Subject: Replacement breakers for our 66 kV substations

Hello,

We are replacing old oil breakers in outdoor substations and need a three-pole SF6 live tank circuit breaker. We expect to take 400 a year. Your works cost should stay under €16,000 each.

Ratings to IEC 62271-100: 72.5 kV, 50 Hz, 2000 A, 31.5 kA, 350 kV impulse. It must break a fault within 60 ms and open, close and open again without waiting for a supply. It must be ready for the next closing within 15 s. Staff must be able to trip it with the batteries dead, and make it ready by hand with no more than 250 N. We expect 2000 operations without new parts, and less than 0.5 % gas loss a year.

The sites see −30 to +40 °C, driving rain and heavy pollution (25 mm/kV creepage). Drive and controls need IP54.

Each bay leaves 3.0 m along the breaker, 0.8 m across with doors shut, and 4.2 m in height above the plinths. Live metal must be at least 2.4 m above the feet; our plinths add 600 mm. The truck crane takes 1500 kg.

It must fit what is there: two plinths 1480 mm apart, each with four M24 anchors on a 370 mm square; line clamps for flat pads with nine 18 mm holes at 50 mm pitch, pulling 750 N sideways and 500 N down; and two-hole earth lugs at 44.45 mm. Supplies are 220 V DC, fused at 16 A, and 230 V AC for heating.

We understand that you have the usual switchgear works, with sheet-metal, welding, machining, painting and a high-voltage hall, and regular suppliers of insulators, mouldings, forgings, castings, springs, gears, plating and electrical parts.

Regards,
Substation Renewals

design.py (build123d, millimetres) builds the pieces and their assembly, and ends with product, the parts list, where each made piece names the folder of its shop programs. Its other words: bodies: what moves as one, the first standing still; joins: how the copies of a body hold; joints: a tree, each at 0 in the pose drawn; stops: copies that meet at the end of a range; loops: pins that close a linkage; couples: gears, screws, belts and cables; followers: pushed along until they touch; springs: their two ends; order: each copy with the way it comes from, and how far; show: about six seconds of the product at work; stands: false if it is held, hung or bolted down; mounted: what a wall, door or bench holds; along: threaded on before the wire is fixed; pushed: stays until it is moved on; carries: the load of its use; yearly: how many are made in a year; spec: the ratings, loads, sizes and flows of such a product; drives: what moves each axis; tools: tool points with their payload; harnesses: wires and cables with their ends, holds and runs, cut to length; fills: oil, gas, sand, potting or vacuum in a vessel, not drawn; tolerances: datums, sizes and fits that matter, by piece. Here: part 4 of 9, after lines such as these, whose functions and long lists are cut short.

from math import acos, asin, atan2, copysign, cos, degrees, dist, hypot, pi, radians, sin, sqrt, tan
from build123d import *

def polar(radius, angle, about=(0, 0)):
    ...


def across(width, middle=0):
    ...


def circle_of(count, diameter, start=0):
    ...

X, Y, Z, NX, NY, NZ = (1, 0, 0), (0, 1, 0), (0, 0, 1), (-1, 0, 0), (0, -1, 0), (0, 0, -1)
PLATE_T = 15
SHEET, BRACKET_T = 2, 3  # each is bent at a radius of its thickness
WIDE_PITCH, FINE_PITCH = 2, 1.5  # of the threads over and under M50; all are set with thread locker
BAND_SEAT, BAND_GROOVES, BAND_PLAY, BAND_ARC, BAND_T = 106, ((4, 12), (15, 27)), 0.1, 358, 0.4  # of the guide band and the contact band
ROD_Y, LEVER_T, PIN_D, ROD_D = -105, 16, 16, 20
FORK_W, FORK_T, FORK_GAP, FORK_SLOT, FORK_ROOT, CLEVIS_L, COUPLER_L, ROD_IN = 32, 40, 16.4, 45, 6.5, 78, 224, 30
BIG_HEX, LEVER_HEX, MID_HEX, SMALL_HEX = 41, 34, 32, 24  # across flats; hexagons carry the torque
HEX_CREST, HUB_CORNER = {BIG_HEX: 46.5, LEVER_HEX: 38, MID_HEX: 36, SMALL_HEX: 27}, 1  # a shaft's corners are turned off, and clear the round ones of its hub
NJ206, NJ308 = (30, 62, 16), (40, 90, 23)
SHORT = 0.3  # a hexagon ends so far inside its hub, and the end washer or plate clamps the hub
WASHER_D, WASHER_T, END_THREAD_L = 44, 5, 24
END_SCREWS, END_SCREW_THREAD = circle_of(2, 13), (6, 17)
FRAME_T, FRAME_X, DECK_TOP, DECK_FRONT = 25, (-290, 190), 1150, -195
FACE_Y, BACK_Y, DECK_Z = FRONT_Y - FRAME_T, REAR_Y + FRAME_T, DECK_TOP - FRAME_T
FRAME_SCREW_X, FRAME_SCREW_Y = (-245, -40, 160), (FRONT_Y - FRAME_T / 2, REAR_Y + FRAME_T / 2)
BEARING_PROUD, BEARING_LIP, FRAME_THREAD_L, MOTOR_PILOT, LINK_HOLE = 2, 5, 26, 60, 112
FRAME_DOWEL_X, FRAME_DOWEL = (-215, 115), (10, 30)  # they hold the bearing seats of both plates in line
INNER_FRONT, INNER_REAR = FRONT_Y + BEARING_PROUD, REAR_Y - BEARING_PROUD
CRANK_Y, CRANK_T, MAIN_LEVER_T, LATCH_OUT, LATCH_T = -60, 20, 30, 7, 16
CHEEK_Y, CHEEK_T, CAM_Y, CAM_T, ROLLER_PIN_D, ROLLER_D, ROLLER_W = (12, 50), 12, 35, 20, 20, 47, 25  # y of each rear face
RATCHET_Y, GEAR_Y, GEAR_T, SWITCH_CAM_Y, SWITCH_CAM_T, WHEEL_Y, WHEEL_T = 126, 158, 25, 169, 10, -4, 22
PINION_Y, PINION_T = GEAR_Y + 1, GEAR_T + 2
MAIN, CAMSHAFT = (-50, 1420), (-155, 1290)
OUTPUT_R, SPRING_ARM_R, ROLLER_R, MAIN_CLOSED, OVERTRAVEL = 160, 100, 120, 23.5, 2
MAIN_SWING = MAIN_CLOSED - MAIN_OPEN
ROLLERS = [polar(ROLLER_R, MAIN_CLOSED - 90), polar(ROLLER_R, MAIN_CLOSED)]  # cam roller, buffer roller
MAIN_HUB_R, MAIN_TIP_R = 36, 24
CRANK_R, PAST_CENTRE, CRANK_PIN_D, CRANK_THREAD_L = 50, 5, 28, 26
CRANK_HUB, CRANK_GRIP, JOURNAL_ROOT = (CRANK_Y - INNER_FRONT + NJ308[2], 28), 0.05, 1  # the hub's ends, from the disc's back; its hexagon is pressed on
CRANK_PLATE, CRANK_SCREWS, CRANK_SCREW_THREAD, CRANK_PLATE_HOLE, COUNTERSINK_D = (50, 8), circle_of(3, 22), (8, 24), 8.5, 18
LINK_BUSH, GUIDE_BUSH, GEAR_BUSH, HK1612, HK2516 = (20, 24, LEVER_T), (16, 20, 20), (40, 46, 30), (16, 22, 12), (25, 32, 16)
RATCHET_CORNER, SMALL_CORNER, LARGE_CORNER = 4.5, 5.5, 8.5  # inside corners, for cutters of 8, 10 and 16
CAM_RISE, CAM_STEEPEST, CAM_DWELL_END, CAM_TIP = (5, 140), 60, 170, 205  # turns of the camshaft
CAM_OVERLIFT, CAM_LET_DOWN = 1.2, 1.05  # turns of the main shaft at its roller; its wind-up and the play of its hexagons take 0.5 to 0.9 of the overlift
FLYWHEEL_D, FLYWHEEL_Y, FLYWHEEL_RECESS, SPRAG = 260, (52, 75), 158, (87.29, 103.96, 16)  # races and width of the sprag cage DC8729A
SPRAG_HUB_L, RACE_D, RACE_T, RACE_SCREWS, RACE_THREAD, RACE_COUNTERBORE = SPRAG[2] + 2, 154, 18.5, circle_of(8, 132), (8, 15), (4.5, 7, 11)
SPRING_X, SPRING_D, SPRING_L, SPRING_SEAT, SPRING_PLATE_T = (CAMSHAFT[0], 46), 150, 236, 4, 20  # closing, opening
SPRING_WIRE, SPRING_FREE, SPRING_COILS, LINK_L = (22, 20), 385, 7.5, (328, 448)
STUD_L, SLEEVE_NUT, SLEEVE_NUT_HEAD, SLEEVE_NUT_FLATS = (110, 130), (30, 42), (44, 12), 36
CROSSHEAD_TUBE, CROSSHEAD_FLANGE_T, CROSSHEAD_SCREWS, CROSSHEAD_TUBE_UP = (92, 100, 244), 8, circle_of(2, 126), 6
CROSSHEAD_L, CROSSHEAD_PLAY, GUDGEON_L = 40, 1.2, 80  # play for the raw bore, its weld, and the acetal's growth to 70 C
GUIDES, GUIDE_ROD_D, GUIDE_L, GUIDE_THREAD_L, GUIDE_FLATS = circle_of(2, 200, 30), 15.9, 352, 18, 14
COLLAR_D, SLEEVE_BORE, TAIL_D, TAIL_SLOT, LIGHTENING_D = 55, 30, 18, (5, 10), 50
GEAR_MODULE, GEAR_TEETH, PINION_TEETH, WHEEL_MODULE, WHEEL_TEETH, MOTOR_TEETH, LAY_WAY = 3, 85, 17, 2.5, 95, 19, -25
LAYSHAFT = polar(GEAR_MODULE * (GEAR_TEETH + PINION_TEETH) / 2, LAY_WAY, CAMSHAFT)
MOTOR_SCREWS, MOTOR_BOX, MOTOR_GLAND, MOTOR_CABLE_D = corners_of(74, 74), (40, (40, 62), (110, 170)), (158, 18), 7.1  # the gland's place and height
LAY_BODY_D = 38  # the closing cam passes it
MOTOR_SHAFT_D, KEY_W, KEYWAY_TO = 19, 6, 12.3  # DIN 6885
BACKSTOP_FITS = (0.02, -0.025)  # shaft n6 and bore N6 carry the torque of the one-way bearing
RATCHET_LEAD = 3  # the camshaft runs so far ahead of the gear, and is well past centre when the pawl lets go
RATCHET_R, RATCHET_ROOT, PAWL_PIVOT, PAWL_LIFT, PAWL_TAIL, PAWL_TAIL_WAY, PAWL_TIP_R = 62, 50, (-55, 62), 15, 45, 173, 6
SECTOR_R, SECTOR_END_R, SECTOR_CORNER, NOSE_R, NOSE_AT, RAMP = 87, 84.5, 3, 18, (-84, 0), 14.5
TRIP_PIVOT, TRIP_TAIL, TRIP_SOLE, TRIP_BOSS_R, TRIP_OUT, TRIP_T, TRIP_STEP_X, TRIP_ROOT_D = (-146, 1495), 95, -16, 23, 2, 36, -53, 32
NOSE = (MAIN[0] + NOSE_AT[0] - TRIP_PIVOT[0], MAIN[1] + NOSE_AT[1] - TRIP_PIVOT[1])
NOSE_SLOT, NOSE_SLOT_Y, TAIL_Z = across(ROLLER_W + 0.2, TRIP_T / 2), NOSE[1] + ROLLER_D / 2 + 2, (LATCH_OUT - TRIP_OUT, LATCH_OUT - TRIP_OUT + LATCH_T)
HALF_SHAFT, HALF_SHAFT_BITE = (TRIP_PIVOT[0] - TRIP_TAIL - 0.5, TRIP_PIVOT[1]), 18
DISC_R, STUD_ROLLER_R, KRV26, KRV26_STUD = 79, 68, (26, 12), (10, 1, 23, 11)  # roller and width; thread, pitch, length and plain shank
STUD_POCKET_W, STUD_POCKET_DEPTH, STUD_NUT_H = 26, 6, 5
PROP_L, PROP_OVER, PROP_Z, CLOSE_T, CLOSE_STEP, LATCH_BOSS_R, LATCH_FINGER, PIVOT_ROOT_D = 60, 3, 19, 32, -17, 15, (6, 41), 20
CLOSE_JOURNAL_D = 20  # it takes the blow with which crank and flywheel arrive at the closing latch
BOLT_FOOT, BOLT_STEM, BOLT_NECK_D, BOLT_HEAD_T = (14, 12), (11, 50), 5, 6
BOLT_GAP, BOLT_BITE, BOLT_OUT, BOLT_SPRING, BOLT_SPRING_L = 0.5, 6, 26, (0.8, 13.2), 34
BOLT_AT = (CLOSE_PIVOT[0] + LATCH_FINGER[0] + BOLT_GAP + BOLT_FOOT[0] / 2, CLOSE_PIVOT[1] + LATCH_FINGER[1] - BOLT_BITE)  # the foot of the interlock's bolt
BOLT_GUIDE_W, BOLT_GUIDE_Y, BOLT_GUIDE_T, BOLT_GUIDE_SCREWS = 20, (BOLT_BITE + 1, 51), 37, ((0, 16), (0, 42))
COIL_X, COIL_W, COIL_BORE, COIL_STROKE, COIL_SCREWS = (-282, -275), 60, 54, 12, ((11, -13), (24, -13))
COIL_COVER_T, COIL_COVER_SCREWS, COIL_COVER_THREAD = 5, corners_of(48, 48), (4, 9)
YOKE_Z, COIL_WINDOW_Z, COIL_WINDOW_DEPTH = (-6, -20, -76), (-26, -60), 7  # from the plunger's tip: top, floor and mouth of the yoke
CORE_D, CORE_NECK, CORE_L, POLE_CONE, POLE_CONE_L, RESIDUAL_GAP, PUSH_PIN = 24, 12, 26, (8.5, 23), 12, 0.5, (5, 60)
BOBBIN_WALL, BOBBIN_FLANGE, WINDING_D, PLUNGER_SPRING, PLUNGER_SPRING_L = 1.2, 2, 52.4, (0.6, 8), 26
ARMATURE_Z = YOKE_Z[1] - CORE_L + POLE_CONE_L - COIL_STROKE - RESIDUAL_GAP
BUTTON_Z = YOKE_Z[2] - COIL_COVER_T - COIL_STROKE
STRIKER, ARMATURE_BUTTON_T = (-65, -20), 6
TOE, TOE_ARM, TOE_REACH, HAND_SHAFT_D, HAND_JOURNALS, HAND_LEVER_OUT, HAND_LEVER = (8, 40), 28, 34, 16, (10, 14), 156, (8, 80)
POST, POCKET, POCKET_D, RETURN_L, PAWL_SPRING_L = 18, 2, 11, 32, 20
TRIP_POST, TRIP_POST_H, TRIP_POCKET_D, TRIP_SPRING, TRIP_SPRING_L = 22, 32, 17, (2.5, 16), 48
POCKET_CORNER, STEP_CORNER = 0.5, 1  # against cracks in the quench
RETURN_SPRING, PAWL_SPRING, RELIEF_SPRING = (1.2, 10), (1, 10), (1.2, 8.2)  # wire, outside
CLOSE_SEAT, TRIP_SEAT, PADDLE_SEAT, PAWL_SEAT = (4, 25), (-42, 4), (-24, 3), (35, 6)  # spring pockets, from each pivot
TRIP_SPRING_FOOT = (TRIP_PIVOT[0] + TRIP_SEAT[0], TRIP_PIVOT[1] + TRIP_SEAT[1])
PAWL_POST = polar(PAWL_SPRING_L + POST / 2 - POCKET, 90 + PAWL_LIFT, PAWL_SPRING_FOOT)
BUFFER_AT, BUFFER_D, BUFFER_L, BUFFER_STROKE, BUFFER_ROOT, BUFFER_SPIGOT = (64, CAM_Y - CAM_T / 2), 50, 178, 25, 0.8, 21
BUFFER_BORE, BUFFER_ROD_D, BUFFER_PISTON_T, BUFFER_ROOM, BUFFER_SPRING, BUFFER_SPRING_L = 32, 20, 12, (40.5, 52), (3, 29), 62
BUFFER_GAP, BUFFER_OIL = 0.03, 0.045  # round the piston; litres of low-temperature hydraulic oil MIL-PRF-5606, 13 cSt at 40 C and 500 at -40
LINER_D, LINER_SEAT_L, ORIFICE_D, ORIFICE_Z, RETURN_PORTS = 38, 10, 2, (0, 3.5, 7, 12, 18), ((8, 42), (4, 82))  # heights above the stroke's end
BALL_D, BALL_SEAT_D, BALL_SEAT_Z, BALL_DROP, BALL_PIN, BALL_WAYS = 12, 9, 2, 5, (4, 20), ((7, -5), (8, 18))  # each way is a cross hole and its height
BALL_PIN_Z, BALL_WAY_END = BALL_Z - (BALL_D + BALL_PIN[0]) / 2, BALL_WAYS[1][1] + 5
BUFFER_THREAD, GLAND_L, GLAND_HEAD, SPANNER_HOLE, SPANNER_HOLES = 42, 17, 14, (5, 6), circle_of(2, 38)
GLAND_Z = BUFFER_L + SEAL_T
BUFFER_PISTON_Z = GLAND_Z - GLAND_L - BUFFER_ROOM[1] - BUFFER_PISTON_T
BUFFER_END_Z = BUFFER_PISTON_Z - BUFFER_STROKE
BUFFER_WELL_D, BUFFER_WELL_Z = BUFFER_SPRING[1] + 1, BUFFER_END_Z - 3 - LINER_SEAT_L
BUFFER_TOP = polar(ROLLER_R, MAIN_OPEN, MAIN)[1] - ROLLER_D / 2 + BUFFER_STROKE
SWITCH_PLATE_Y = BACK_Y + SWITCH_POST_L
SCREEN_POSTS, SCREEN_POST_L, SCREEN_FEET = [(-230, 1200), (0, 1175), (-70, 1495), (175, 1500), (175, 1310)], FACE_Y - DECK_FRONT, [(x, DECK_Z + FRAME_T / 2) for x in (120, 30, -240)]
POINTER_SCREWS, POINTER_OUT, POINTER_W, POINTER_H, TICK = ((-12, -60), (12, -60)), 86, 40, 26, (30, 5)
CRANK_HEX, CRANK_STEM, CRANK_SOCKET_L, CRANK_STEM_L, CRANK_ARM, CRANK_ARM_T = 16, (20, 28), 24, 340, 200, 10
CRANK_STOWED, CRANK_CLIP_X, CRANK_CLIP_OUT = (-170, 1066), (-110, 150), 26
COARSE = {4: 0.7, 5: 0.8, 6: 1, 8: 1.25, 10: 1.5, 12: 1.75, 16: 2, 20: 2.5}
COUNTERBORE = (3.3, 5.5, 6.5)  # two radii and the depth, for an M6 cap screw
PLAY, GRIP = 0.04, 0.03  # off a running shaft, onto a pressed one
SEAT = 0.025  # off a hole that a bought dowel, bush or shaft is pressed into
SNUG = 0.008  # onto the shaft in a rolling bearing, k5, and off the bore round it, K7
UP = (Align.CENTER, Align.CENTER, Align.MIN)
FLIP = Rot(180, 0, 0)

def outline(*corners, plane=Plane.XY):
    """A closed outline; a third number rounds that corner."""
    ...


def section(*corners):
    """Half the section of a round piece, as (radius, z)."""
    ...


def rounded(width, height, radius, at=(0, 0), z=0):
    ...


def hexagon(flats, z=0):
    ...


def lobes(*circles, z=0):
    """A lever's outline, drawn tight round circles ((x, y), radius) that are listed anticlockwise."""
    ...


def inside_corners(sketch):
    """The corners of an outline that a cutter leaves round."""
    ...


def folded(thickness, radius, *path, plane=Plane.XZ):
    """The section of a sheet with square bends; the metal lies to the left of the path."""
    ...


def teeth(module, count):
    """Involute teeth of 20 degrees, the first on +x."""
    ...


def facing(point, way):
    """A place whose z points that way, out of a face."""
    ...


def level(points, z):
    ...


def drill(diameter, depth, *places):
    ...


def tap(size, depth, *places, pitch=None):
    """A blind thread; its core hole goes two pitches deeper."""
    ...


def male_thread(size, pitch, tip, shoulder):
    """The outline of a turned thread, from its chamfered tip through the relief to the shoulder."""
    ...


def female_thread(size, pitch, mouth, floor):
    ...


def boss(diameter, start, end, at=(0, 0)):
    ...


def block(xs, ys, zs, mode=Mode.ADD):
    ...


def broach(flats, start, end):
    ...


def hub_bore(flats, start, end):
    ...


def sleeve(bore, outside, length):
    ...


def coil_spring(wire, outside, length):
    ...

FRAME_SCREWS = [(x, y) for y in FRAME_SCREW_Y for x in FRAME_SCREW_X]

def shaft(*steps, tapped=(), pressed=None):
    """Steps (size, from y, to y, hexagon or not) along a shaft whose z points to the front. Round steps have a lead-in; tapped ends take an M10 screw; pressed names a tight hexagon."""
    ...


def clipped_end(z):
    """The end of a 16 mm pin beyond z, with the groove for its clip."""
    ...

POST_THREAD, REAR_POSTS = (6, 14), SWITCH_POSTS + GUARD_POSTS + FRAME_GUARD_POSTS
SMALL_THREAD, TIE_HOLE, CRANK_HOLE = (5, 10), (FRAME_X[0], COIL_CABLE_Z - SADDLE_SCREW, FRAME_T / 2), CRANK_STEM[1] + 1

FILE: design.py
def make_spring_deck():
    """Both springs bear on its underside; the first-stage wheel dips through its slot."""
    left, right = FRAME_X
    with BuildPart() as part:
        extrude(outline((left, DECK_FRONT, 30), (right, DECK_FRONT, 60), (right, BACK_Y), (left, BACK_Y)), FRAME_T)
        extrude(rounded(204, 28, 4, (round(LAYSHAFT[0]), WHEEL_Y - WHEEL_T / 2)), FRAME_T, mode=Mode.SUBTRACT)
        for x in SPRING_X:
            drill(LINK_HOLE, FRAME_T, (x, ROD_Y, FRAME_T))
            drill(SPRING_D + 2, SPRING_SEAT, Pos(x, ROD_Y) * FLIP)
            drill(12, FRAME_T, *[(x + dx, ROD_Y + dy, FRAME_T) for dx, dy in GUIDES])
        drill(SPRING_D + 2, SPRING_SEAT + CROSSHEAD_FLANGE_T, Pos(SPRING_X[0], ROD_Y) * FLIP)
        drill(6.6, FRAME_T, *[(SPRING_X[0] + x, ROD_Y + y, FRAME_T) for x, y in CROSSHEAD_SCREWS])
        drill(13.5, FRAME_T, *level([*FRAME_SCREWS, BUFFER_AT], FRAME_T))
        drill(FRAME_DOWEL[0] - SEAT, FRAME_T, *[(x, y, FRAME_T) for x in FRAME_DOWEL_X for y in FRAME_SCREW_Y])
        tap(*POST_THREAD, *[facing((x, DECK_FRONT, z - DECK_Z), (0, -1, 0)) for x, z in SCREEN_FEET])
    return part.part


CRANK_SHOULDER, CRANK_END, MAIN_END = [CRANK_Y - z + SHORT for z in (*CRANK_HUB, MAIN_LEVER_T)]
AUX_COUPLING_Y, SLEEVE_END = SWITCH_PLATE_Y - 4, SWITCH_CAM_Y - SWITCH_CAM_T - SHORT


def main_shaft_blank():
    with BuildPart() as part:
        shaft((LEVER_HEX, MAIN_END, CRANK_Y, True), (NJ308[0] + SNUG, CRANK_Y, BACK_Y - 2, False), (COLLAR_D, INNER_FRONT, CHEEK_Y[0] - CHEEK_T, False),
              (BIG_HEX, INNER_FRONT, INNER_REAR - SHORT, True), (TAIL_D, INNER_REAR, AUX_COUPLING_Y, False), tapped=[(MAIN_END, 1)])
    return part.part


def make_main_shaft():
    """Its slotted tail turns the auxiliary switch."""
    with BuildPart() as part:
        add(main_shaft_blank())
        block(across(TAIL_SLOT[0]), across(TAIL_D), (-AUX_COUPLING_Y, TAIL_SLOT[1] - AUX_COUPLING_Y), Mode.SUBTRACT)
    return part.part


CAMSHAFT_END, LAYSHAFT_END = (SWITCH_CAM_Y - SHORT, -1), (PINION_Y - SHORT, -1)


def end_screws(*ends):
    """The threads for the end plates of a shaft; each end is its y and the way that it faces."""
    return [facing((*at, -y), (0, 0, way)) for y, way in ends for at in END_SCREWS]


def make_end_plate():
    """It clamps the hubs of a shaft that turns all round; held by two screws, it can't be worked loose."""
    with BuildPart() as part:
        boss(WASHER_D, 0, WASHER_T)
        drill(6.6, WASHER_T, *level(END_SCREWS, WASHER_T))
    return part.part


def camshaft_blank():
    with BuildPart() as part:
        shaft((LEVER_HEX, CRANK_END, CRANK_SHOULDER, True), (NJ308[0] + SNUG, CRANK_SHOULDER, RATCHET_Y - LATCH_T, False), (COLLAR_D, INNER_FRONT, CAM_Y - CAM_T, False),
              (BIG_HEX, INNER_FRONT, INNER_REAR - SHORT, True), (MID_HEX, RATCHET_Y - LATCH_T, RATCHET_Y - SHORT, True),
              (SLEEVE_BORE - PLAY, RATCHET_Y - LATCH_T, SLEEVE_END, False), (SMALL_HEX, SLEEVE_END, SWITCH_CAM_Y - SHORT, True), pressed=LEVER_HEX)
    return part.part


def make_camshaft():
    with BuildPart() as part:
        add(camshaft_blank())
        tap(*END_SCREW_THREAD, *end_screws(CAMSHAFT_END))
        tap(*CRANK_SCREW_THREAD, *level(CRANK_SCREWS, -CRANK_END))
    return part.part


def layshaft_blank():
    with BuildPart() as part:
        shaft((NJ206[0] + BACKSTOP_FITS[0], FACE_Y, WHEEL_Y, False), (NJ206[0] + SNUG, WHEEL_Y, PINION_Y - PINION_T, False), (MID_HEX, WHEEL_Y - WHEEL_T + SHORT, WHEEL_Y, True),
              (LAY_BODY_D, WHEEL_Y, INNER_REAR, False), (SMALL_HEX, PINION_Y - PINION_T, PINION_Y - SHORT, True))
    return part.part


def make_layshaft():
    with BuildPart() as part:
        add(layshaft_blank())
        tap(*END_SCREW_THREAD, *end_screws(LAYSHAFT_END))
    return part.part


def make_main_spacer():
    return sleeve(HEX_CREST[BIG_HEX] + 0.1, COLLAR_D, CHEEK_Y[1] - CHEEK_Y[0] - CHEEK_T)


def flywheel_section(bore):
    (face, back), web, r = [y - CAM_Y for y in FLYWHEEL_Y], INNER_REAR - SPRAG_HUB_L - CAM_Y, FLYWHEEL_RECESS / 2
    return section((bore / 2, 0), (COLLAR_D / 2, 0), (COLLAR_D / 2, face, 1), (FLYWHEEL_D / 2, face), (FLYWHEEL_D / 2, back), (r, back), (r, web, 1), (bore / 2, web))


def make_flywheel():
    """0.08 kg m2. It carries the cam through the contacts' touch at about 2 m/s, and keeps its dwell under the roller while the trip latch drops in."""
    with BuildPart() as part:
        revolve(flywheel_section(0))
        hub_bore(BIG_HEX, 0, INNER_REAR - CAM_Y)
    return part.part


def sprag_hub_section(bore):
    r, shoulder = SPRAG[0] / 2, SPRAG_HUB_L - 0.5
    return section((bore / 2, 0), (r, 0), (r, shoulder - 1), (r - 0.6, shoulder), (COLLAR_D / 2, shoulder), (COLLAR_D / 2 - 0.5, SPRAG_HUB_L), (bore / 2, SPRAG_HUB_L))


def make_sprag_hub():
    """What a closing leaves over swings the crank past the bottom and back into the spring. The sprags hold it there, with the cam out of the roller's way."""
    with BuildPart() as part:
        revolve(sprag_hub_section(0))
        hub_bore(BIG_HEX, 0, SPRAG_HUB_L)
    return part.part


def make_sprag_race():
    """The camshaft's rear bearing centres it."""
    r, pilot, depth = SPRAG[1] / 2, NJ308[1] / 2 + SNUG, BEARING_PROUD
    with BuildPart() as part:
        revolve(section((pilot, 0), (RACE_D / 2, 0), (RACE_D / 2, RACE_T), (r + 0.6, RACE_T), (r, RACE_T - 1), (r, depth), (pilot, depth)))
        with Locations(*level(RACE_SCREWS, RACE_T)):
            CounterBoreHole(*RACE_COUNTERBORE)
    return part.part


def make_gear_sleeve():
    """Clamped between ratchet and switch cam, it is the journal of the charging gear."""
    return sleeve(SLEEVE_BORE, GEAR_BUSH[0] - PLAY, SWITCH_CAM_Y - SWITCH_CAM_T - RATCHET_Y)


def main_angle(turn):
    """Where the cam has pushed the main shaft, from its closed position, after turning so far.
    The rise is harmonic, and ends so gently that the opening spring keeps the roller down; a dwell and a let-down follow."""
    start, end = CAM_RISE
    span = (end if turn > CAM_STEEPEST else start) - CAM_STEEPEST
    risen = (CAM_STEEPEST - start + span * sin(pi / 2 * min((turn - CAM_STEEPEST) / span, 1))) / (end - start)
    lowered = max(turn - CAM_DWELL_END, 0) / (CAM_TIP - CAM_DWELL_END)
    return CAM_OVERLIFT - (1 - risen) * (MAIN_SWING + CAM_OVERLIFT + 1) - lowered * CAM_LET_DOWN


def cam_point(turn):
    """The point of the cam that the roller touches then."""
    def roller(t):
        return (Vector(*polar(ROLLER_R, MAIN_CLOSED - 90 + main_angle(t), MAIN)) - Vector(*CAMSHAFT)).rotate(Axis.Z, t)

    return roller(turn) + Vector(0, 0, 1).cross(roller(turn + 0.05) - roller(turn - 0.05)).normalized() * ROLLER_D / 2


def make_closing_cam():
    """It holds the main shaft over its closed position for 16 ms or more, and then lowers it onto the trip latch at 1 to 2 rad/s.
    The spring drives the crank on after the rise, so every closing carries the tip clear of the roller; the back is cut away."""
    rise, let_down = [[cam_point(turn) for turn in range(first, last + 1, 5)] for first, last in (CAM_RISE, (CAM_DWELL_END, CAM_TIP))]
    base, heel = rise[0].length, CAM_TIP - 5
    with BuildPart() as part:
        with BuildSketch() as lobe:
            with BuildLine():
                Spline(*rise, tangents=[Vector(0, 0, 1).cross(end) for end in (rise[0], rise[-1])], tangent_scalars=(1, 1))
                ThreePointArc(rise[-1], cam_point((CAM_RISE[1] + CAM_DWELL_END) / 2), let_down[0])
                Spline(*let_down)
                Line(let_down[-1], polar(base, heel))
                ThreePointArc(polar(base, heel), polar(base, 290), rise[0])
            make_face()
            fillet(min(lobe.vertices(), key=lambda corner: dist(tuple(corner)[:2], polar(base, heel))), LARGE_CORNER)
        extrude(amount=CAM_T)
        hub_bore(BIG_HEX, 0, CAM_T)
    return part.part


def make_roller_cheek():
    with BuildPart() as part:
        extrude(lobes(((0, 0), MAIN_HUB_R), *[(at, 20) for at in ROLLERS]), CHEEK_T)
        hub_bore(BIG_HEX, 0, CHEEK_T)
        drill(ROLLER_PIN_D - SEAT, CHEEK_T, *level(ROLLERS, CHEEK_T))
    return part.part


JOURNAL_D, JOURNAL, CRANK_THROW = LINK_BUSH[0] - PLAY, across(FORK_GAP, CRANK_Y - ROD_Y), polar(CRANK_R, 90 - PAST_CENTRE)


def journal_outline(diameter, *root):
    """A crank pin beyond its shoulder: the link's journal, with that radius at its root, and the thread."""
    r, (start, end) = diameter / 2, JOURNAL
    return (r, start, *root), (r, end), *male_thread(16, COARSE[16], end + CRANK_THREAD_L, end)[::-1], (0, end + CRANK_THREAD_L)


def throw_section(journal=JOURNAL_D):
    r = CRANK_PIN_D / 2
    return section((0, CRANK_HUB[1]), (r, CRANK_HUB[1]), (r, JOURNAL[0]), *journal_outline(journal, JOURNAL_ROOT))


def crank_web():
    """Disc and hub, and the arm that backs the pin; it passes inside the closing latch."""
    with BuildPart() as part:
        boss(2 * DISC_R, 0, CRANK_T)
        boss(COLLAR_D, CRANK_HUB[0], 0)
        fillet(part.edges(Select.LAST).filter_by(GeomType.CIRCLE).sort_by(Axis.Z)[-1], 3)
        extrude(lobes(((0, 0), COLLAR_D / 2), (CRANK_THROW, CRANK_PIN_D / 2 + 0.5), z=CRANK_T), CRANK_HUB[1] - CRANK_T)
        fillet(part.edges(Select.LAST).group_by(Axis.Z)[0], 2)
    return part.part


def make_crank_disc():
    """Disc and crank pin are one piece. Its long hub is pressed onto the camshaft and clamped against the bearing.
    The stud roller, on which the closing latch stands, sits in a reamed bore with its nut in a pocket."""
    with BuildPart() as pin:
        revolve(throw_section())
    with BuildPart() as part:
        add(crank_web())
        with Locations(CRANK_THROW):
            add(pin.part)
        hub_bore(LEVER_HEX, *CRANK_HUB)
        drill(KRV26_STUD[0], CRANK_T, (-STUD_ROLLER_R, 0, CRANK_T))
        with BuildSketch():
            SlotCenterPoint((-DISC_R, 0), (-STUD_ROLLER_R, 0), STUD_POCKET_W)
        extrude(amount=STUD_POCKET_DEPTH, mode=Mode.SUBTRACT)
    return part.part


def make_crank_plate():
    """It clamps the crank disc; its screws are sunk, as the closing link sweeps over it."""
    diameter, thickness = CRANK_PLATE
    with BuildPart() as part:
        boss(diameter, 0, thickness)
        with Locations(*level(CRANK_SCREWS, thickness)):
            CounterSinkHole(CRANK_PLATE_HOLE / 2, COUNTERSINK_D / 2, counter_sink_angle=90)
    return part.part


def make_stud_roller():
    (outside, width), collar = KRV26, 0.6
    with BuildPart() as part:
        boss(KRV26_STUD[0], -KRV26_STUD[2], 0)
        boss(17.5, 0, width + 2 * collar)
        boss(outside, collar, width + collar)
        broach(5, width - 3, width + 2 * collar)
    return part.part


def make_main_lever():
    """Its arm carries the opening link and the drive rod. The trip latch's roller stands on the ramp of its sector, 2.6 short of the rounded corner, and rides on the sector's rim while the breaker is open."""
    touch = polar(ROLLER_D / 2, RAMP - 90, NOSE_AT)
    along = Vector(*touch).dot(Vector(*polar(1, 180 + RAMP)))
    corner = polar(sqrt(along**2 + SECTOR_R**2 - hypot(*touch) ** 2) - along, 180 + RAMP, touch)
    end = polar(SECTOR_END_R, 185 + round(MAIN_SWING))  # the rim falls away, and lets the stud roller pass
    with BuildPart() as part:
        with BuildSketch() as lever:
            with BuildLine():
                Polyline(end, polar(MAIN_HUB_R - 2, 290), polar(SECTOR_R - MAIN_HUB_R, RAMP, touch), corner)
                ThreePointArc(corner, polar(SECTOR_R - 0.5, 210), end)
            make_face()
            fillet(lever.vertices().sort_by_distance(corner)[0], SECTOR_CORNER)
            add(lobes(((0, 0), MAIN_HUB_R), (polar(OUTPUT_R, MAIN_CLOSED), MAIN_TIP_R)))
            fillet(inside_corners(lever), LARGE_CORNER)
        extrude(amount=MAIN_LEVER_T)
        hub_bore(LEVER_HEX, 0, MAIN_LEVER_T)
        drill(CRANK_PIN_D, MAIN_LEVER_T, *[(*polar(r, MAIN_CLOSED), MAIN_LEVER_T) for r in (SPRING_ARM_R, OUTPUT_R)])
    return part.part


def make_crank_pin():
    r = (CRANK_PIN_D + CRANK_GRIP) / 2
    with BuildPart() as part:
        revolve(section((0, -3), (16, -3), (16, 0), (r, 0), (r, MAIN_LEVER_T), (r - 0.2, MAIN_LEVER_T + 1), (r - 0.2, JOURNAL[0]), *journal_outline(JOURNAL_D)))
    return part.part


def make_link_bush():
    with BuildPart() as part:
        add(sleeve(*LINK_BUSH))
        chamfer(part.edges().filter_by(GeomType.CIRCLE).group_by(SortBy.RADIUS)[0], JOURNAL_ROOT)
    return part.part


def spring_link(length):
    with BuildPart() as part:
        extrude(outline((-22, -22, 22), (20, -22, 40), (55, -14, 40), (length + 15, -14, 14), (length + 15, 14, 14), (55, 14, 40), (20, 22, 40), (-22, 22, 22)), PLATE_T)
        drill(LINK_BUSH[1] - SEAT, PLATE_T, (0, 0, PLATE_T))
        drill(PIN_D, PLATE_T, (length, 0, PLATE_T))
    return part.part


def make_closing_link():
    return spring_link(LINK_L[0])


def make_opening_link():
    return spring_link(LINK_L[1])


def make_closing_spring():
    """7.2 to 21.9 kN, 1450 J."""
    return coil_spring(SPRING_WIRE[0], SPRING_D, SPRING_L)


def make_opening_spring():
    """6.7 to 14.3 kN, 830 J: against three blocked puffers the contacts run at 2.9 to 3.2 m/s while the arc burns."""
    return coil_spring(SPRING_WIRE[1], SPRING_D, SPRING_L)


def make_spring_plate():
    with BuildPart() as part:
        extrude(lobes((GUIDES[0], 18), ((0, 0), SPRING_D / 2 + 6), (GUIDES[1], 18), ((0, 0), SPRING_D / 2 + 6)), SPRING_PLATE_T)
        drill(SPRING_D + 2, SPRING_SEAT, (0, 0, SPRING_PLATE_T))
        Hole(SLEEVE_NUT[0] / 2 + 0.1)
        drill(GUIDE_BUSH[1] - SEAT, SPRING_PLATE_T, *level(GUIDES, SPRING_PLATE_T))
        tap(*SMALL_THREAD, *under(POINTER_SCREWS, 0))
    return part.part


def make_sleeve_nut():
    """It reaches through the plate, so that it takes the stud while the spring is still free; it then draws the spring up."""
    (head, height), (outside, length) = SLEEVE_NUT_HEAD, SLEEVE_NUT
    with BuildPart() as part:
        revolve(section((0, -height), (head / 2, -height), (head / 2, 0), (outside / 2, 0), (outside / 2, length - 1), (outside / 2 - 1, length), (0, length)))
        Hole(ROD_D / 2)
        for side in (-1, 1):
            block(across(head), (side * SLEEVE_NUT_FLATS / 2, side * head), (-height, 0), Mode.SUBTRACT)
    return part.part


def crosshead_section():
    r, half = (CROSSHEAD_TUBE[0] - CROSSHEAD_PLAY) / 2, CROSSHEAD_L / 2
    return section((0, -half), (r - 1, -half), (r, 2 - half), (r, half - 2), (r - 1, half), (0, half))


def make_crosshead():
    """It passes the closing link's side thrust, 2.3 kN, to the tube inside the spring."""
    bore, gap = CROSSHEAD_TUBE[0], 0.1
    with BuildPart() as part:
        revolve(crosshead_section())
        extrude(rounded(FORK_W + 2 * FORK_ROOT + 1, FORK_T + gap, FORK_ROOT), CROSSHEAD_L / 2, both=True, mode=Mode.SUBTRACT)
        drill(PIN_D - SEAT, bore, facing((0, bore / 2, 0), Y))
    return part.part


def make_crosshead_tube():
    return sleeve(*CROSSHEAD_TUBE)


def make_crosshead_flange():
    """The closing spring bears up against it."""
    with BuildPart() as part:
        boss(SPRING_D + 1.5, 0, CROSSHEAD_FLANGE_T)
        Hole(CROSSHEAD_TUBE[1] / 2 + 0.1)
        drill(6, CROSSHEAD_FLANGE_T, *level(CROSSHEAD_SCREWS, CROSSHEAD_FLANGE_T))
    return part.part


def make_spring_pointer():
    """Its tip stands at the screen's upper tick while the spring is charged, and at the lower one when it is spent."""
    with BuildPart() as part:
        extrude(folded(SHEET, SHEET, (-POINTER_OUT, POINTER_H + 12), (-POINTER_OUT, -SHEET), (POINTER_SCREWS[0][1] + 10, -SHEET), plane=Plane.YZ), POINTER_W / 2, both=True)
        extrude(outline((POINTER_W / 2, POINTER_H - 12), (POINTER_W, POINTER_H, 1), (POINTER_W / 2, POINTER_H + 12), plane=Plane.XZ.offset(POINTER_OUT)), -SHEET)
        drill(5.5, SHEET, *POINTER_SCREWS)
    return part.part


def make_guide_rod():
    """It hangs from the deck; the washer at its foot catches the spring plate if a link is taken off."""
    r, top = GUIDE_ROD_D / 2, male_thread(12, COARSE[12], GUIDE_THREAD_L, 0)
    foot = [(radius, -GUIDE_L - z) for radius, z in top]
    with BuildPart() as part:
        revolve(section((0, GUIDE_THREAD_L), *top, (r, 0), (r, -GUIDE_L), *foot[::-1], (0, -GUIDE_L - GUIDE_THREAD_L)))
        for side in (-1, 1):
            block(across(GUIDE_ROD_D), (side * GUIDE_FLATS / 2, side * r), (-GUIDE_FLATS, 0), Mode.SUBTRACT)
    return part.part


def make_charging_gear():
    with BuildPart() as part:
        extrude(teeth(GEAR_MODULE, GEAR_TEETH), GEAR_T)
        boss(70, GEAR_T, GEAR_Y - RATCHET_Y - 0.2)
        fillet(part.edges(Select.LAST).filter_by(GeomType.CIRCLE).sort_by(Axis.Z)[0], 2)
        boss(54, -0.8, 0)
        Hole((GEAR_BUSH[1] - SEAT) / 2)
        drill(LIGHTENING_D, GEAR_T, *[(*polar(78, way), GEAR_T) for way in (45, 195, 265, 335)])
        drill(PIVOT_ROOT_D, GEAR_T, (*PAWL_PIVOT, GEAR_T))
        tap(6, 16, (*PAWL_POST, GEAR_T))
    return part.part


def make_lay_pinion():
    with BuildPart() as part:
        extrude(teeth(GEAR_MODULE, PINION_TEETH), PINION_T)
        hub_bore(SMALL_HEX, 0, PINION_T)
    return part.part


def make_lay_wheel():
    with BuildPart() as part:
        extrude(teeth(WHEEL_MODULE, WHEEL_TEETH), WHEEL_T)
        hub_bore(MID_HEX, 0, WHEEL_T)
        drill(LIGHTENING_D, WHEEL_T, *level(circle_of(5, 140), WHEEL_T))
    return part.part


def make_motor_pinion():
    with BuildPart() as part:
        extrude(teeth(WHEEL_MODULE, MOTOR_TEETH), WHEEL_T + 2)
        Hole((MOTOR_SHAFT_D - SEAT) / 2)
        block((0, KEYWAY_TO), across(KEY_W), (0, WHEEL_T + 2), Mode.SUBTRACT)
    return part.part


def make_motor_case():
    """Its terminal box has a gland M16 on top."""
    width, heights, depths = MOTOR_BOX
    gland = facing((0, heights[1], MOTOR_GLAND[0]), Y)
    with BuildPart() as part:
        extrude(rounded(90, 90, 6), 10)
        revolve(section((0, -4), (29.95, -4), (29.95, 0), (42, 0), (42, 70), (44, 70), (44, 180), (38, 180), (38, 210, 10), (0, 210)))
        block(across(width), heights, depths)
        extrude(gland * hexagon(19), MOTOR_GLAND[1] - 5)
        with Locations(gland):
            Cylinder(8.5, MOTOR_GLAND[1], align=UP)
        drill(MOTOR_CABLE_D, MOTOR_GLAND[1], gland * up(MOTOR_GLAND[1]))
        drill(6.6, 10, *level(MOTOR_SCREWS, 10))
        drill(25.1, 24, Pos(0, 0, -4) * FLIP)
    return part.part


def make_motor_shaft():
    """Its hexagon takes the hand crank, which comes through the rear plate."""
    end = FACE_Y - WHEEL_Y - 1
    with BuildPart() as part:
        boss(25, end + WHEEL_T + 2, 19.9)
        boss(MOTOR_SHAFT_D, end, end + WHEEL_T + 2)
        block((0, 12), across(KEY_W), (end + 2, end + WHEEL_T))
        extrude(hexagon(CRANK_HEX - 0.2, end), -20)
    return part.part


def make_crank_socket():
    """Its chamfer presses the switch that locks the motor out."""
    with BuildPart() as part:
        boss(CRANK_STEM[1], 0, CRANK_SOCKET_L)
        chamfer(part.edges().sort_by(Axis.Z)[0], 3)
        broach(CRANK_HEX, 0, CRANK_SOCKET_L)
    return part.part


def make_crank_stem():
    return sleeve(*CRANK_STEM, CRANK_STEM_L)


def make_crank_arm():
    with BuildPart() as part:
        extrude(lobes(((0, 0), 19), ((CRANK_ARM, 0), 12)), CRANK_ARM_T)
        Hole(CRANK_STEM[0] / 2)
        drill(10, CRANK_ARM_T, (CRANK_ARM, 0, CRANK_ARM_T))
    return part.part


def make_crank_handle():
    with BuildPart() as part:
        revolve(section((0, -CRANK_ARM_T), (5, -CRANK_ARM_T), (5, 0), (9, 0), (9, 6), (10, 6), (12.5, 70), (12.5, 87), (9.5, 90), (0, 90)))
    return part.part


def make_tool_clip():
    """A spring strip round the crank's stem, which lies along x."""
    r, strip = CRANK_STEM[1] / 2, 0.8
    with BuildPart() as part:
        with BuildSketch(Plane.YZ):
            for grow, mode in ((strip, Mode.ADD), (0, Mode.SUBTRACT)):
                with Locations((0, CRANK_CLIP_OUT)):
                    Circle(r + grow, mode=mode)
                    Rectangle(18 + 2 * grow, CRANK_CLIP_OUT - strip + grow, align=(Align.CENTER, Align.MAX), mode=mode)
            with Locations((0, CRANK_CLIP_OUT + 1.5 * r)):
                Rectangle(3 * r, 2 * r, mode=Mode.SUBTRACT)
        extrude(amount=8, both=True)
        drill(6.4, strip, (0, 0, strip))
    return part.part


def make_ratchet():
    with BuildPart() as part:
        boss(2 * RATCHET_R, 0, LATCH_T)
        notch = outline((-RATCHET_R, RATCHET_ROOT), (0, RATCHET_ROOT, RATCHET_CORNER), (0, RATCHET_R + 1), (-RATCHET_R, RATCHET_R + 1))
        extrude(Rot(0, 0, RATCHET_LEAD) * notch, LATCH_T, mode=Mode.SUBTRACT)
        hub_bore(MID_HEX, 0, LATCH_T)
    return part.part


def spring_pocket(seat, way, z=LATCH_T / 2, diameter=POCKET_D):
    floor = facing((*seat, z), (*polar(1, way), 0))
    revolve(floor * section((0, 0), (diameter / 2, 0, POCKET_CORNER), (diameter / 2, POCKET), (0, POCKET)), floor.z_axis, mode=Mode.SUBTRACT)


def thin_down(plane, edge, face, floor):
    """A step in a latch: what lies before the edge is taken down from the face to the floor."""
    extrude(outline((edge, face), (edge, floor, STEP_CORNER), (edge - TRIP_TAIL, floor), (edge - TRIP_TAIL, face), plane=plane), TRIP_TAIL, both=True, mode=Mode.SUBTRACT)


def make_pawl():
    """Its nose drives the ratchet; the stop pin presses its tail and lifts it out once the crank is past centre."""
    nose, sole, back = -PAWL_PIVOT[0], RATCHET_ROOT - PAWL_PIVOT[1], PAWL_SEAT[1] + POCKET
    with BuildPart() as part:
        with BuildSketch() as pawl:
            add(lobes(((0, 0), LATCH_BOSS_R), (polar(PAWL_TAIL, PAWL_TAIL_WAY), PAWL_TIP_R)))
            add(outline((0, -9), (28, -5, 30), (nose - 10, sole), (nose, sole, RATCHET_CORNER + 0.5), (nose, back, 3), (0, back)))
            fillet(inside_corners(pawl), SMALL_CORNER)
        extrude(amount=LATCH_T)
        Hole(PIN_D / 2)
        spring_pocket(PAWL_SEAT, 90)
    return part.part


def make_closing_latch():
    """A prop whose end is an arc about its pivot, so that the roller's 1.2 kN neither opens nor tightens it; 60 N on its arm free it. The interlock bars its finger."""
    toe, heel = [(x, -sqrt(PROP_L**2 - x**2)) for x in (PROP_OVER, -6)]
    (side, top), (reach, sole) = LATCH_FINGER, STRIKER
    with BuildPart() as part:
        with BuildSketch() as latch:
            with BuildLine():
                Polyline(toe, (PROP_OVER, 0), (-12, 0), heel)
                ThreePointArc(heel, (0, -PROP_L), toe)
            make_face()
            Circle(LATCH_BOSS_R)
            add(outline((side, 0), (side, top, 1), (-side, top, 1), (-side, 0), (reach, sole + 10, 3), (reach, sole, 1), (0, sole), (0, 0)))
            fillet(inside_corners(latch), SMALL_CORNER)
        extrude(amount=CLOSE_T)
        for plane in (Plane.XZ, Plane.YZ):
            thin_down(plane, CLOSE_STEP, 0, PROP_Z)
        Hole(CLOSE_JOURNAL_D / 2)
        spring_pocket(CLOSE_SEAT, 0)
    return part.part


def make_trip_latch():
    """The sector's ramp throws the roller in its fork out with 16.2 kN at an arm of 7; the half-shaft holds its tail down with 1.1 kN."""
    edge, heel, back = (-sqrt(TRIP_TAIL**2 - (PIN_D / 2) ** 2), -PIN_D / 2), polar(TRIP_TAIL, 205), TRIP_SEAT[1] + POCKET
    with BuildPart() as part:
        with BuildSketch() as latch:
            with BuildLine():
                Polyline(heel, (-81, heel[1]), (-73, TRIP_SOLE), (0, TRIP_SOLE), (0, back), (-76, back), (-84, edge[1]), edge)
                ThreePointArc(edge, polar(TRIP_TAIL, 195), heel)
            make_face()
            add(lobes(((0, 0), TRIP_BOSS_R), (NOSE, NOSE_R)))
            fillet(inside_corners(latch), LARGE_CORNER)
        extrude(amount=TRIP_T)
        for face, floor in zip((0, TRIP_T), TAIL_Z):
            thin_down(Plane.XZ, TRIP_STEP_X, face, floor)
        slot = outline(*[(NOSE_SLOT_Y, z, STEP_CORNER) for z in NOSE_SLOT], *[(NOSE[1] - ROLLER_D, z) for z in NOSE_SLOT[::-1]], plane=Plane.YZ)
        extrude(slot, ROLLER_D, both=True, mode=Mode.SUBTRACT)
        Hole((HK2516[1] - SEAT) / 2)
        drill(ROLLER_PIN_D - SEAT, TRIP_T, (*NOSE, TRIP_T))
        spring_pocket(TRIP_SEAT, 90, TRIP_T / 2, TRIP_POCKET_D)
    return part.part


TRIP_PIVOT_L = TRIP_OUT + TRIP_T + 0.2


def make_trip_pivot():
    """The needles of the trip latch run on it."""
    r, journal = (TRIP_ROOT_D + GRIP) / 2, (HK2516[0] - PLAY) / 2
    with BuildPart() as part:
        revolve(section((0, -24), (r - 0.5, -24), (r, -22), (r, 0), (r + 3, 0), (r + 3, TRIP_OUT), (journal, TRIP_OUT), (journal, TRIP_PIVOT_L - 1), (journal - 0.4, TRIP_PIVOT_L), (0, TRIP_PIVOT_L)))
        tap(10, END_THREAD_L, (0, 0, TRIP_PIVOT_L))
    return part.part

def make_interlock_guide():
    """The bolt in it hangs from the trip latch's tail. While the breaker is closed it stands beside the closing latch's finger, and neither coil nor hand can close again."""
    bottom, top = BOLT_GUIDE_Y
    with BuildPart() as part:
        block(across(BOLT_GUIDE_W), BOLT_GUIDE_Y, (0, BOLT_GUIDE_T))
        drill(BOLT_FOOT[0], BOLT_FOOT[1] + BOLT_SPRING_L - bottom, facing((0, bottom, BOLT_OUT), NY))
        drill(BOLT_STEM[0] + 0.2, top - bottom, facing((0, top, BOLT_OUT), Y))
        tap(*POST_THREAD, *under(BOLT_GUIDE_SCREWS, 0))
    return part.part


def make_interlock_bolt():
    """Its neck passes the trip latch's tail, and its head lies on it."""
    foot, stem, neck, head = BOLT_FOOT[0] / 2 - 0.05, BOLT_STEM[0] / 2, BOLT_NECK_D / 2, TRIP_SPRING_FOOT[1] + POCKET - BOLT_AT[1]
    with BuildPart() as part:
        revolve(section((0, 0), (foot, 0), (foot, BOLT_FOOT[1]), (stem, BOLT_FOOT[1]), (stem, BOLT_STEM[1]), (neck, BOLT_STEM[1]), (neck, head), (stem, head),
                        (stem, head + BOLT_HEAD_T), (0, head + BOLT_HEAD_T)))
    return part.part


def make_interlock_spring():
    return coil_spring(*BOLT_SPRING, BOLT_SPRING_L)


def make_hand_shaft():
    """It turns in front plate and screen. Its lever, pressed down with 30 N, lifts a release's armature by the toe."""
    r, (inner, outer), screen, end = HAND_SHAFT_D / 2, [d / 2 - PLAY for d in HAND_JOURNALS], SCREEN_POST_L - SHORT, HAND_LEVER_OUT + 8
    with BuildPart() as part:
        revolve(section((0, -15), (inner - 0.5, -15), (inner, -14), (inner, 0), (r, 0), (r, screen), (outer, screen), (outer, end - 1), (outer - 1, end), (0, end)))
        drill(TOE[0] - SEAT, HAND_SHAFT_D, facing((r, 0, COIL_W / 2), X))
        drill(6, HAND_SHAFT_D, facing((r, 0, HAND_LEVER_OUT), X))
    return part.part


def make_hand_lever():
    with BuildPart() as part:
        boss(6, -10, 0)
        boss(HAND_LEVER[0], 0, HAND_LEVER[1] - 10)
        with Locations((0, 0, HAND_LEVER[1] - 10)):
            Sphere(10)
    return part.part


PADDLE_Z, PADDLE_T, PADDLE_HEX, PADDLE_FOOT = LATCH_OUT + LATCH_T + 6, 8, 10, (-38, -16)
HALF_SHAFT_END, HALF_SHAFT_FLAT = PADDLE_Z + PADDLE_T + 12, across(LATCH_T + 3 * STEP_CORNER, LATCH_OUT + LATCH_T / 2)


def make_half_shaft():
    """Cut to half its section where the trip latch passes; the flat faces +x."""
    with BuildPart() as part:
        revolve(section(*[(r, -z) for r, z in clipped_end(FRAME_T)], (0, PADDLE_Z), (PIN_D / 2, PADDLE_Z), (PIN_D / 2, 4), (12.5, 4), (12.5, 0), ((PIN_D - PLAY) / 2, 0)))
        extrude(outline(*[(0, z, STEP_CORNER) for z in HALF_SHAFT_FLAT], *[(PIN_D, z) for z in HALF_SHAFT_FLAT[::-1]], plane=Plane.XZ), PIN_D, both=True, mode=Mode.SUBTRACT)
        extrude(hexagon(PADDLE_HEX - PLAY, PADDLE_Z), PADDLE_T - SHORT)
        revolve(section((0, HALF_SHAFT_END), *male_thread(8, COARSE[8], HALF_SHAFT_END, PADDLE_Z + PADDLE_T - SHORT), (0, PADDLE_Z + PADDLE_T - SHORT)))
    return part.part


def make_trip_paddle():
    """The trip coil lifts it; its origin is on the frame's face."""
    with BuildPart() as part:
        with BuildSketch(Plane.XY.offset(PADDLE_Z)) as arm:
            Circle(10)
            Rectangle(-PADDLE_FOOT[0], 10, align=(Align.MAX, Align.CENTER))
            fillet(inside_corners(arm), SMALL_CORNER)
        extrude(amount=PADDLE_T)
        block(PADDLE_FOOT, across(10), (LATCH_OUT, PADDLE_Z))
        extrude(Rot(0, 0, HALF_SHAFT_BITE) * hexagon(PADDLE_HEX, PADDLE_Z), PADDLE_T, mode=Mode.SUBTRACT)
        drill(POCKET_D, POCKET, facing((PADDLE_SEAT[0], PADDLE_SEAT[1] + POCKET, LATCH_OUT + LATCH_T / 2), (0, 1, 0)))
    return part.part


def latch_pivot(width, *journal):
    r = (PIVOT_ROOT_D + GRIP) / 2
    with BuildPart() as part:
        revolve(section((0, -24), (r - 0.5, -24), (r, -22), (r, 0), (12, 0), (12, LATCH_OUT), *journal, *clipped_end(LATCH_OUT + width)))
    return part.part


def make_latch_pivot():
    r, end = (CLOSE_JOURNAL_D - PLAY) / 2, LATCH_OUT + CLOSE_T
    return latch_pivot(CLOSE_T, (r, LATCH_OUT), (r, end - 0.5), (r - 0.5, end), ((PIN_D - PLAY) / 2, end))


def make_pawl_pivot():
    return latch_pivot(LATCH_T, ((PIN_D - PLAY) / 2, LATCH_OUT))


def spring_post(side, height, pocket, z):
    """Its pocket faces -x."""
    with BuildPart() as part:
        Box(side, side, height, align=UP)
        with Locations((0, 0, height)):
            CounterBoreHole(*COUNTERBORE)
        drill(pocket, POCKET, facing((-side / 2, 0, z), NX))
    return part.part


def make_spring_post():
    return spring_post(POST, LATCH_OUT + LATCH_T, POCKET_D, LATCH_OUT + LATCH_T / 2)


def make_trip_post():
    return spring_post(TRIP_POST, TRIP_POST_H, TRIP_POCKET_D, TRIP_OUT + TRIP_T / 2)


def make_trip_spring():
    """190 to 420 N. It throws the latch in as the sector passes, and keeps its tail under the half-shaft for 12 ms or more; the half-shaft turns back in 5."""
    return coil_spring(*TRIP_SPRING, TRIP_SPRING_L)


def make_return_spring():
    return coil_spring(*RETURN_SPRING, RETURN_L)


def make_pawl_spring():
    return coil_spring(*PAWL_SPRING, PAWL_SPRING_L)


def make_coil_yoke():
    """A release's iron path. The plunger's tip rests at the origin and is thrown along z; the face toward +y lies on the frame."""
    top, floor, mouth = YOKE_Z
    with BuildPart() as part:
        block(across(COIL_W), across(COIL_W), (mouth, top))
        drill(COIL_BORE, floor - mouth, up(mouth) * FLIP)
        drill(CORE_NECK, top - floor, up(top))
        block(across(COIL_W), (-COIL_W / 2, COIL_WINDOW_DEPTH - COIL_W / 2), COIL_WINDOW_Z, Mode.SUBTRACT)
        tap(*COIL_COVER_THREAD, *under(COIL_COVER_SCREWS, mouth))
        drill(5.5, COIL_W, *[facing((x, -COIL_W / 2, z), NY) for x, z in COIL_SCREWS])
    return part.part


def make_coil_core():
    """The hollow cone of its pole doubles the pull at the start of the stroke."""
    (top, floor, _), neck, pole = YOKE_Z, (CORE_NECK + GRIP) / 2, YOKE_Z[1] - CORE_L
    with BuildPart() as part:
        revolve(section((0, top), (neck - 0.4, top), (neck, top - 1), (neck, floor), (CORE_D / 2, floor), (CORE_D / 2, pole), (POLE_CONE[1] / 2, pole),
                        (POLE_CONE[0] / 2, pole + POLE_CONE_L), (0, pole + POLE_CONE_L)))
        drill(PUSH_PIN[0] + 0.2, top - pole, up(top))
        drill(POLE_CONE[0], ARMATURE_Z + PLUNGER_SPRING_L - pole, up(pole) * FLIP)
    return part.part


def make_coil_bobbin():
    _, floor, mouth = YOKE_Z
    with BuildPart() as part:
        boss(CORE_D + 2 * BOBBIN_WALL, mouth, floor)
        for z in (mouth, floor - BOBBIN_FLANGE):
            boss(COIL_BORE - 0.2, z, z + BOBBIN_FLANGE)
        drill(CORE_D + 0.1, floor - mouth, up(floor))
    return part.part


def make_coil_winding():
    """25 ohm; the 75 ohm in series make it quick, and the auxiliary switch cuts it off. The half-shaft needs 70 N:
    at 220 V the plunger strikes with 155 N and frees it in 14 ms, at 70 % of that with 100 N in 21 ms."""
    return sleeve(CORE_D + 2 * BOBBIN_WALL, WINDING_D, YOKE_Z[1] - YOKE_Z[2] - 2 * BOBBIN_FLANGE)


def make_coil_cover():
    with BuildPart() as part:
        extrude(rounded(COIL_W - 0.5, COIL_W - 0.5, 2), COIL_COVER_T)
        Hole(CORE_D / 2 + 0.25)
        drill(4.5, COIL_COVER_T, *level(COIL_COVER_SCREWS, COIL_COVER_T))
    return part.part


def make_coil_armature():
    """Its button ends the stroke on the cover; the hand shaft's toe lies under it."""
    r, (tip, foot) = CORE_D / 2 - 0.05, [d / 2 for d in POLE_CONE]
    shoulder, end = ARMATURE_Z - POLE_CONE_L, BUTTON_Z - ARMATURE_BUTTON_T
    with BuildPart() as part:
        revolve(section((0, ARMATURE_Z), (tip, ARMATURE_Z), (foot, shoulder), (r, shoulder), (r, BUTTON_Z), (14, BUTTON_Z), (14, end + 1), (13, end), (0, end)))
        drill(PUSH_PIN[0] - SEAT, ARMATURE_Z + PUSH_PIN[1] + 1, up(ARMATURE_Z))
    return part.part


def make_pin_collar():
    """Pressed onto the push pin, it rests on the core."""
    return sleeve(PUSH_PIN[0] - SEAT, 8, 4)


def make_plunger_spring():
    return coil_spring(*PLUNGER_SPRING, PLUNGER_SPRING_L)


def make_buffer_cylinder():
    """The oil returns round the liner to the room above the piston, where 15 cm3 of air yield to the rod's 8."""
    seat, room, step = LINER_D / 2, BUFFER_ROOM[0] / 2, BUFFER_WELL_Z + LINER_SEAT_L
    runout, floor = BUFFER_L - GLAND_L - 2 * FINE_PITCH, BUFFER_PISTON_Z - BUFFER_SPRING_L
    with BuildPart() as part:
        revolve(section((0, 0), (BUFFER_D / 2, 0), (BUFFER_D / 2, BUFFER_L), *female_thread(BUFFER_THREAD, FINE_PITCH, BUFFER_L, runout), (room, runout),
                        (room, step + 1), (seat, step - 1), (seat, BUFFER_WELL_Z), (BUFFER_WELL_D / 2, BUFFER_WELL_Z), (BUFFER_WELL_D / 2, floor), (0, floor)))
        tap(12, 24, FLIP)
    return part.part


LINER_HOLES = [*[(ORIFICE_D, z, 60 * k) for k, z in enumerate(ORIFICE_Z)], *[(d, z, way) for d, z in RETURN_PORTS for way in (0, 120, 240)]]  # size, height, angle


def make_buffer_liner():
    """The piston covers its orifices one by one as the contacts slow down. Their jets brake alike in warm and cold oil: 13 kN against blocked puffers, 28 against half that load."""
    with BuildPart() as part:
        boss(LINER_D - PLAY, BUFFER_WELL_Z - BUFFER_END_Z, GLAND_Z - GLAND_L - BUFFER_END_Z - BAND_PLAY)
        Hole(BUFFER_BORE / 2)
        chamfer(part.edges().filter_by(GeomType.CIRCLE), 0.5)
        for diameter, z, way in LINER_HOLES:
            drill(diameter, LINER_D / 4, facing((*polar(LINER_D / 2, way), z), (*polar(1, way), 0)))
    return part.part


def make_buffer_piston():
    """The spring holds its collar against the gland. Its spigot lands on the cylinder's floor, and sets the open position of the contacts.
    The ball in the spigot shuts as it is struck, and lets the oil back as it rises: it is ready again in 50 ms."""
    r, rod, top = BUFFER_BORE / 2 - BUFFER_GAP, (BUFFER_ROD_D - PLAY) / 2, round(BUFFER_TOP - DECK_TOP - BUFFER_PISTON_Z - 0.05, 1)
    collar, foot, spigot = BUFFER_PISTON_T + BUFFER_ROOM[1], BUFFER_STROKE - BUFFER_SPRING_L, BUFFER_SPIGOT / 2
    with BuildPart() as part:
        revolve(section((0, foot), (spigot - 1, foot), (spigot, foot + 1), (spigot, 0, 1), (r, 0), (r, BUFFER_PISTON_T), (rod + 3, BUFFER_PISTON_T, 1), (rod + 3, collar),
                        (rod + BUFFER_ROOT, collar), (rod, collar + BUFFER_ROOT), (rod, top - 2), (rod - 0.7, top), (0, top)))
        drill(BALL_D + 0.2, BALL_SEAT_Z - foot, up(foot) * FLIP)
        drill(BALL_SEAT_D, BALL_WAY_END - foot, up(foot) * FLIP)
        for diameter, z in (*BALL_WAYS, (BALL_PIN[0] - SEAT, BALL_PIN_Z)):
            drill(diameter, BUFFER_BORE, facing((BUFFER_BORE / 2, 0, z), X))
    return part.part
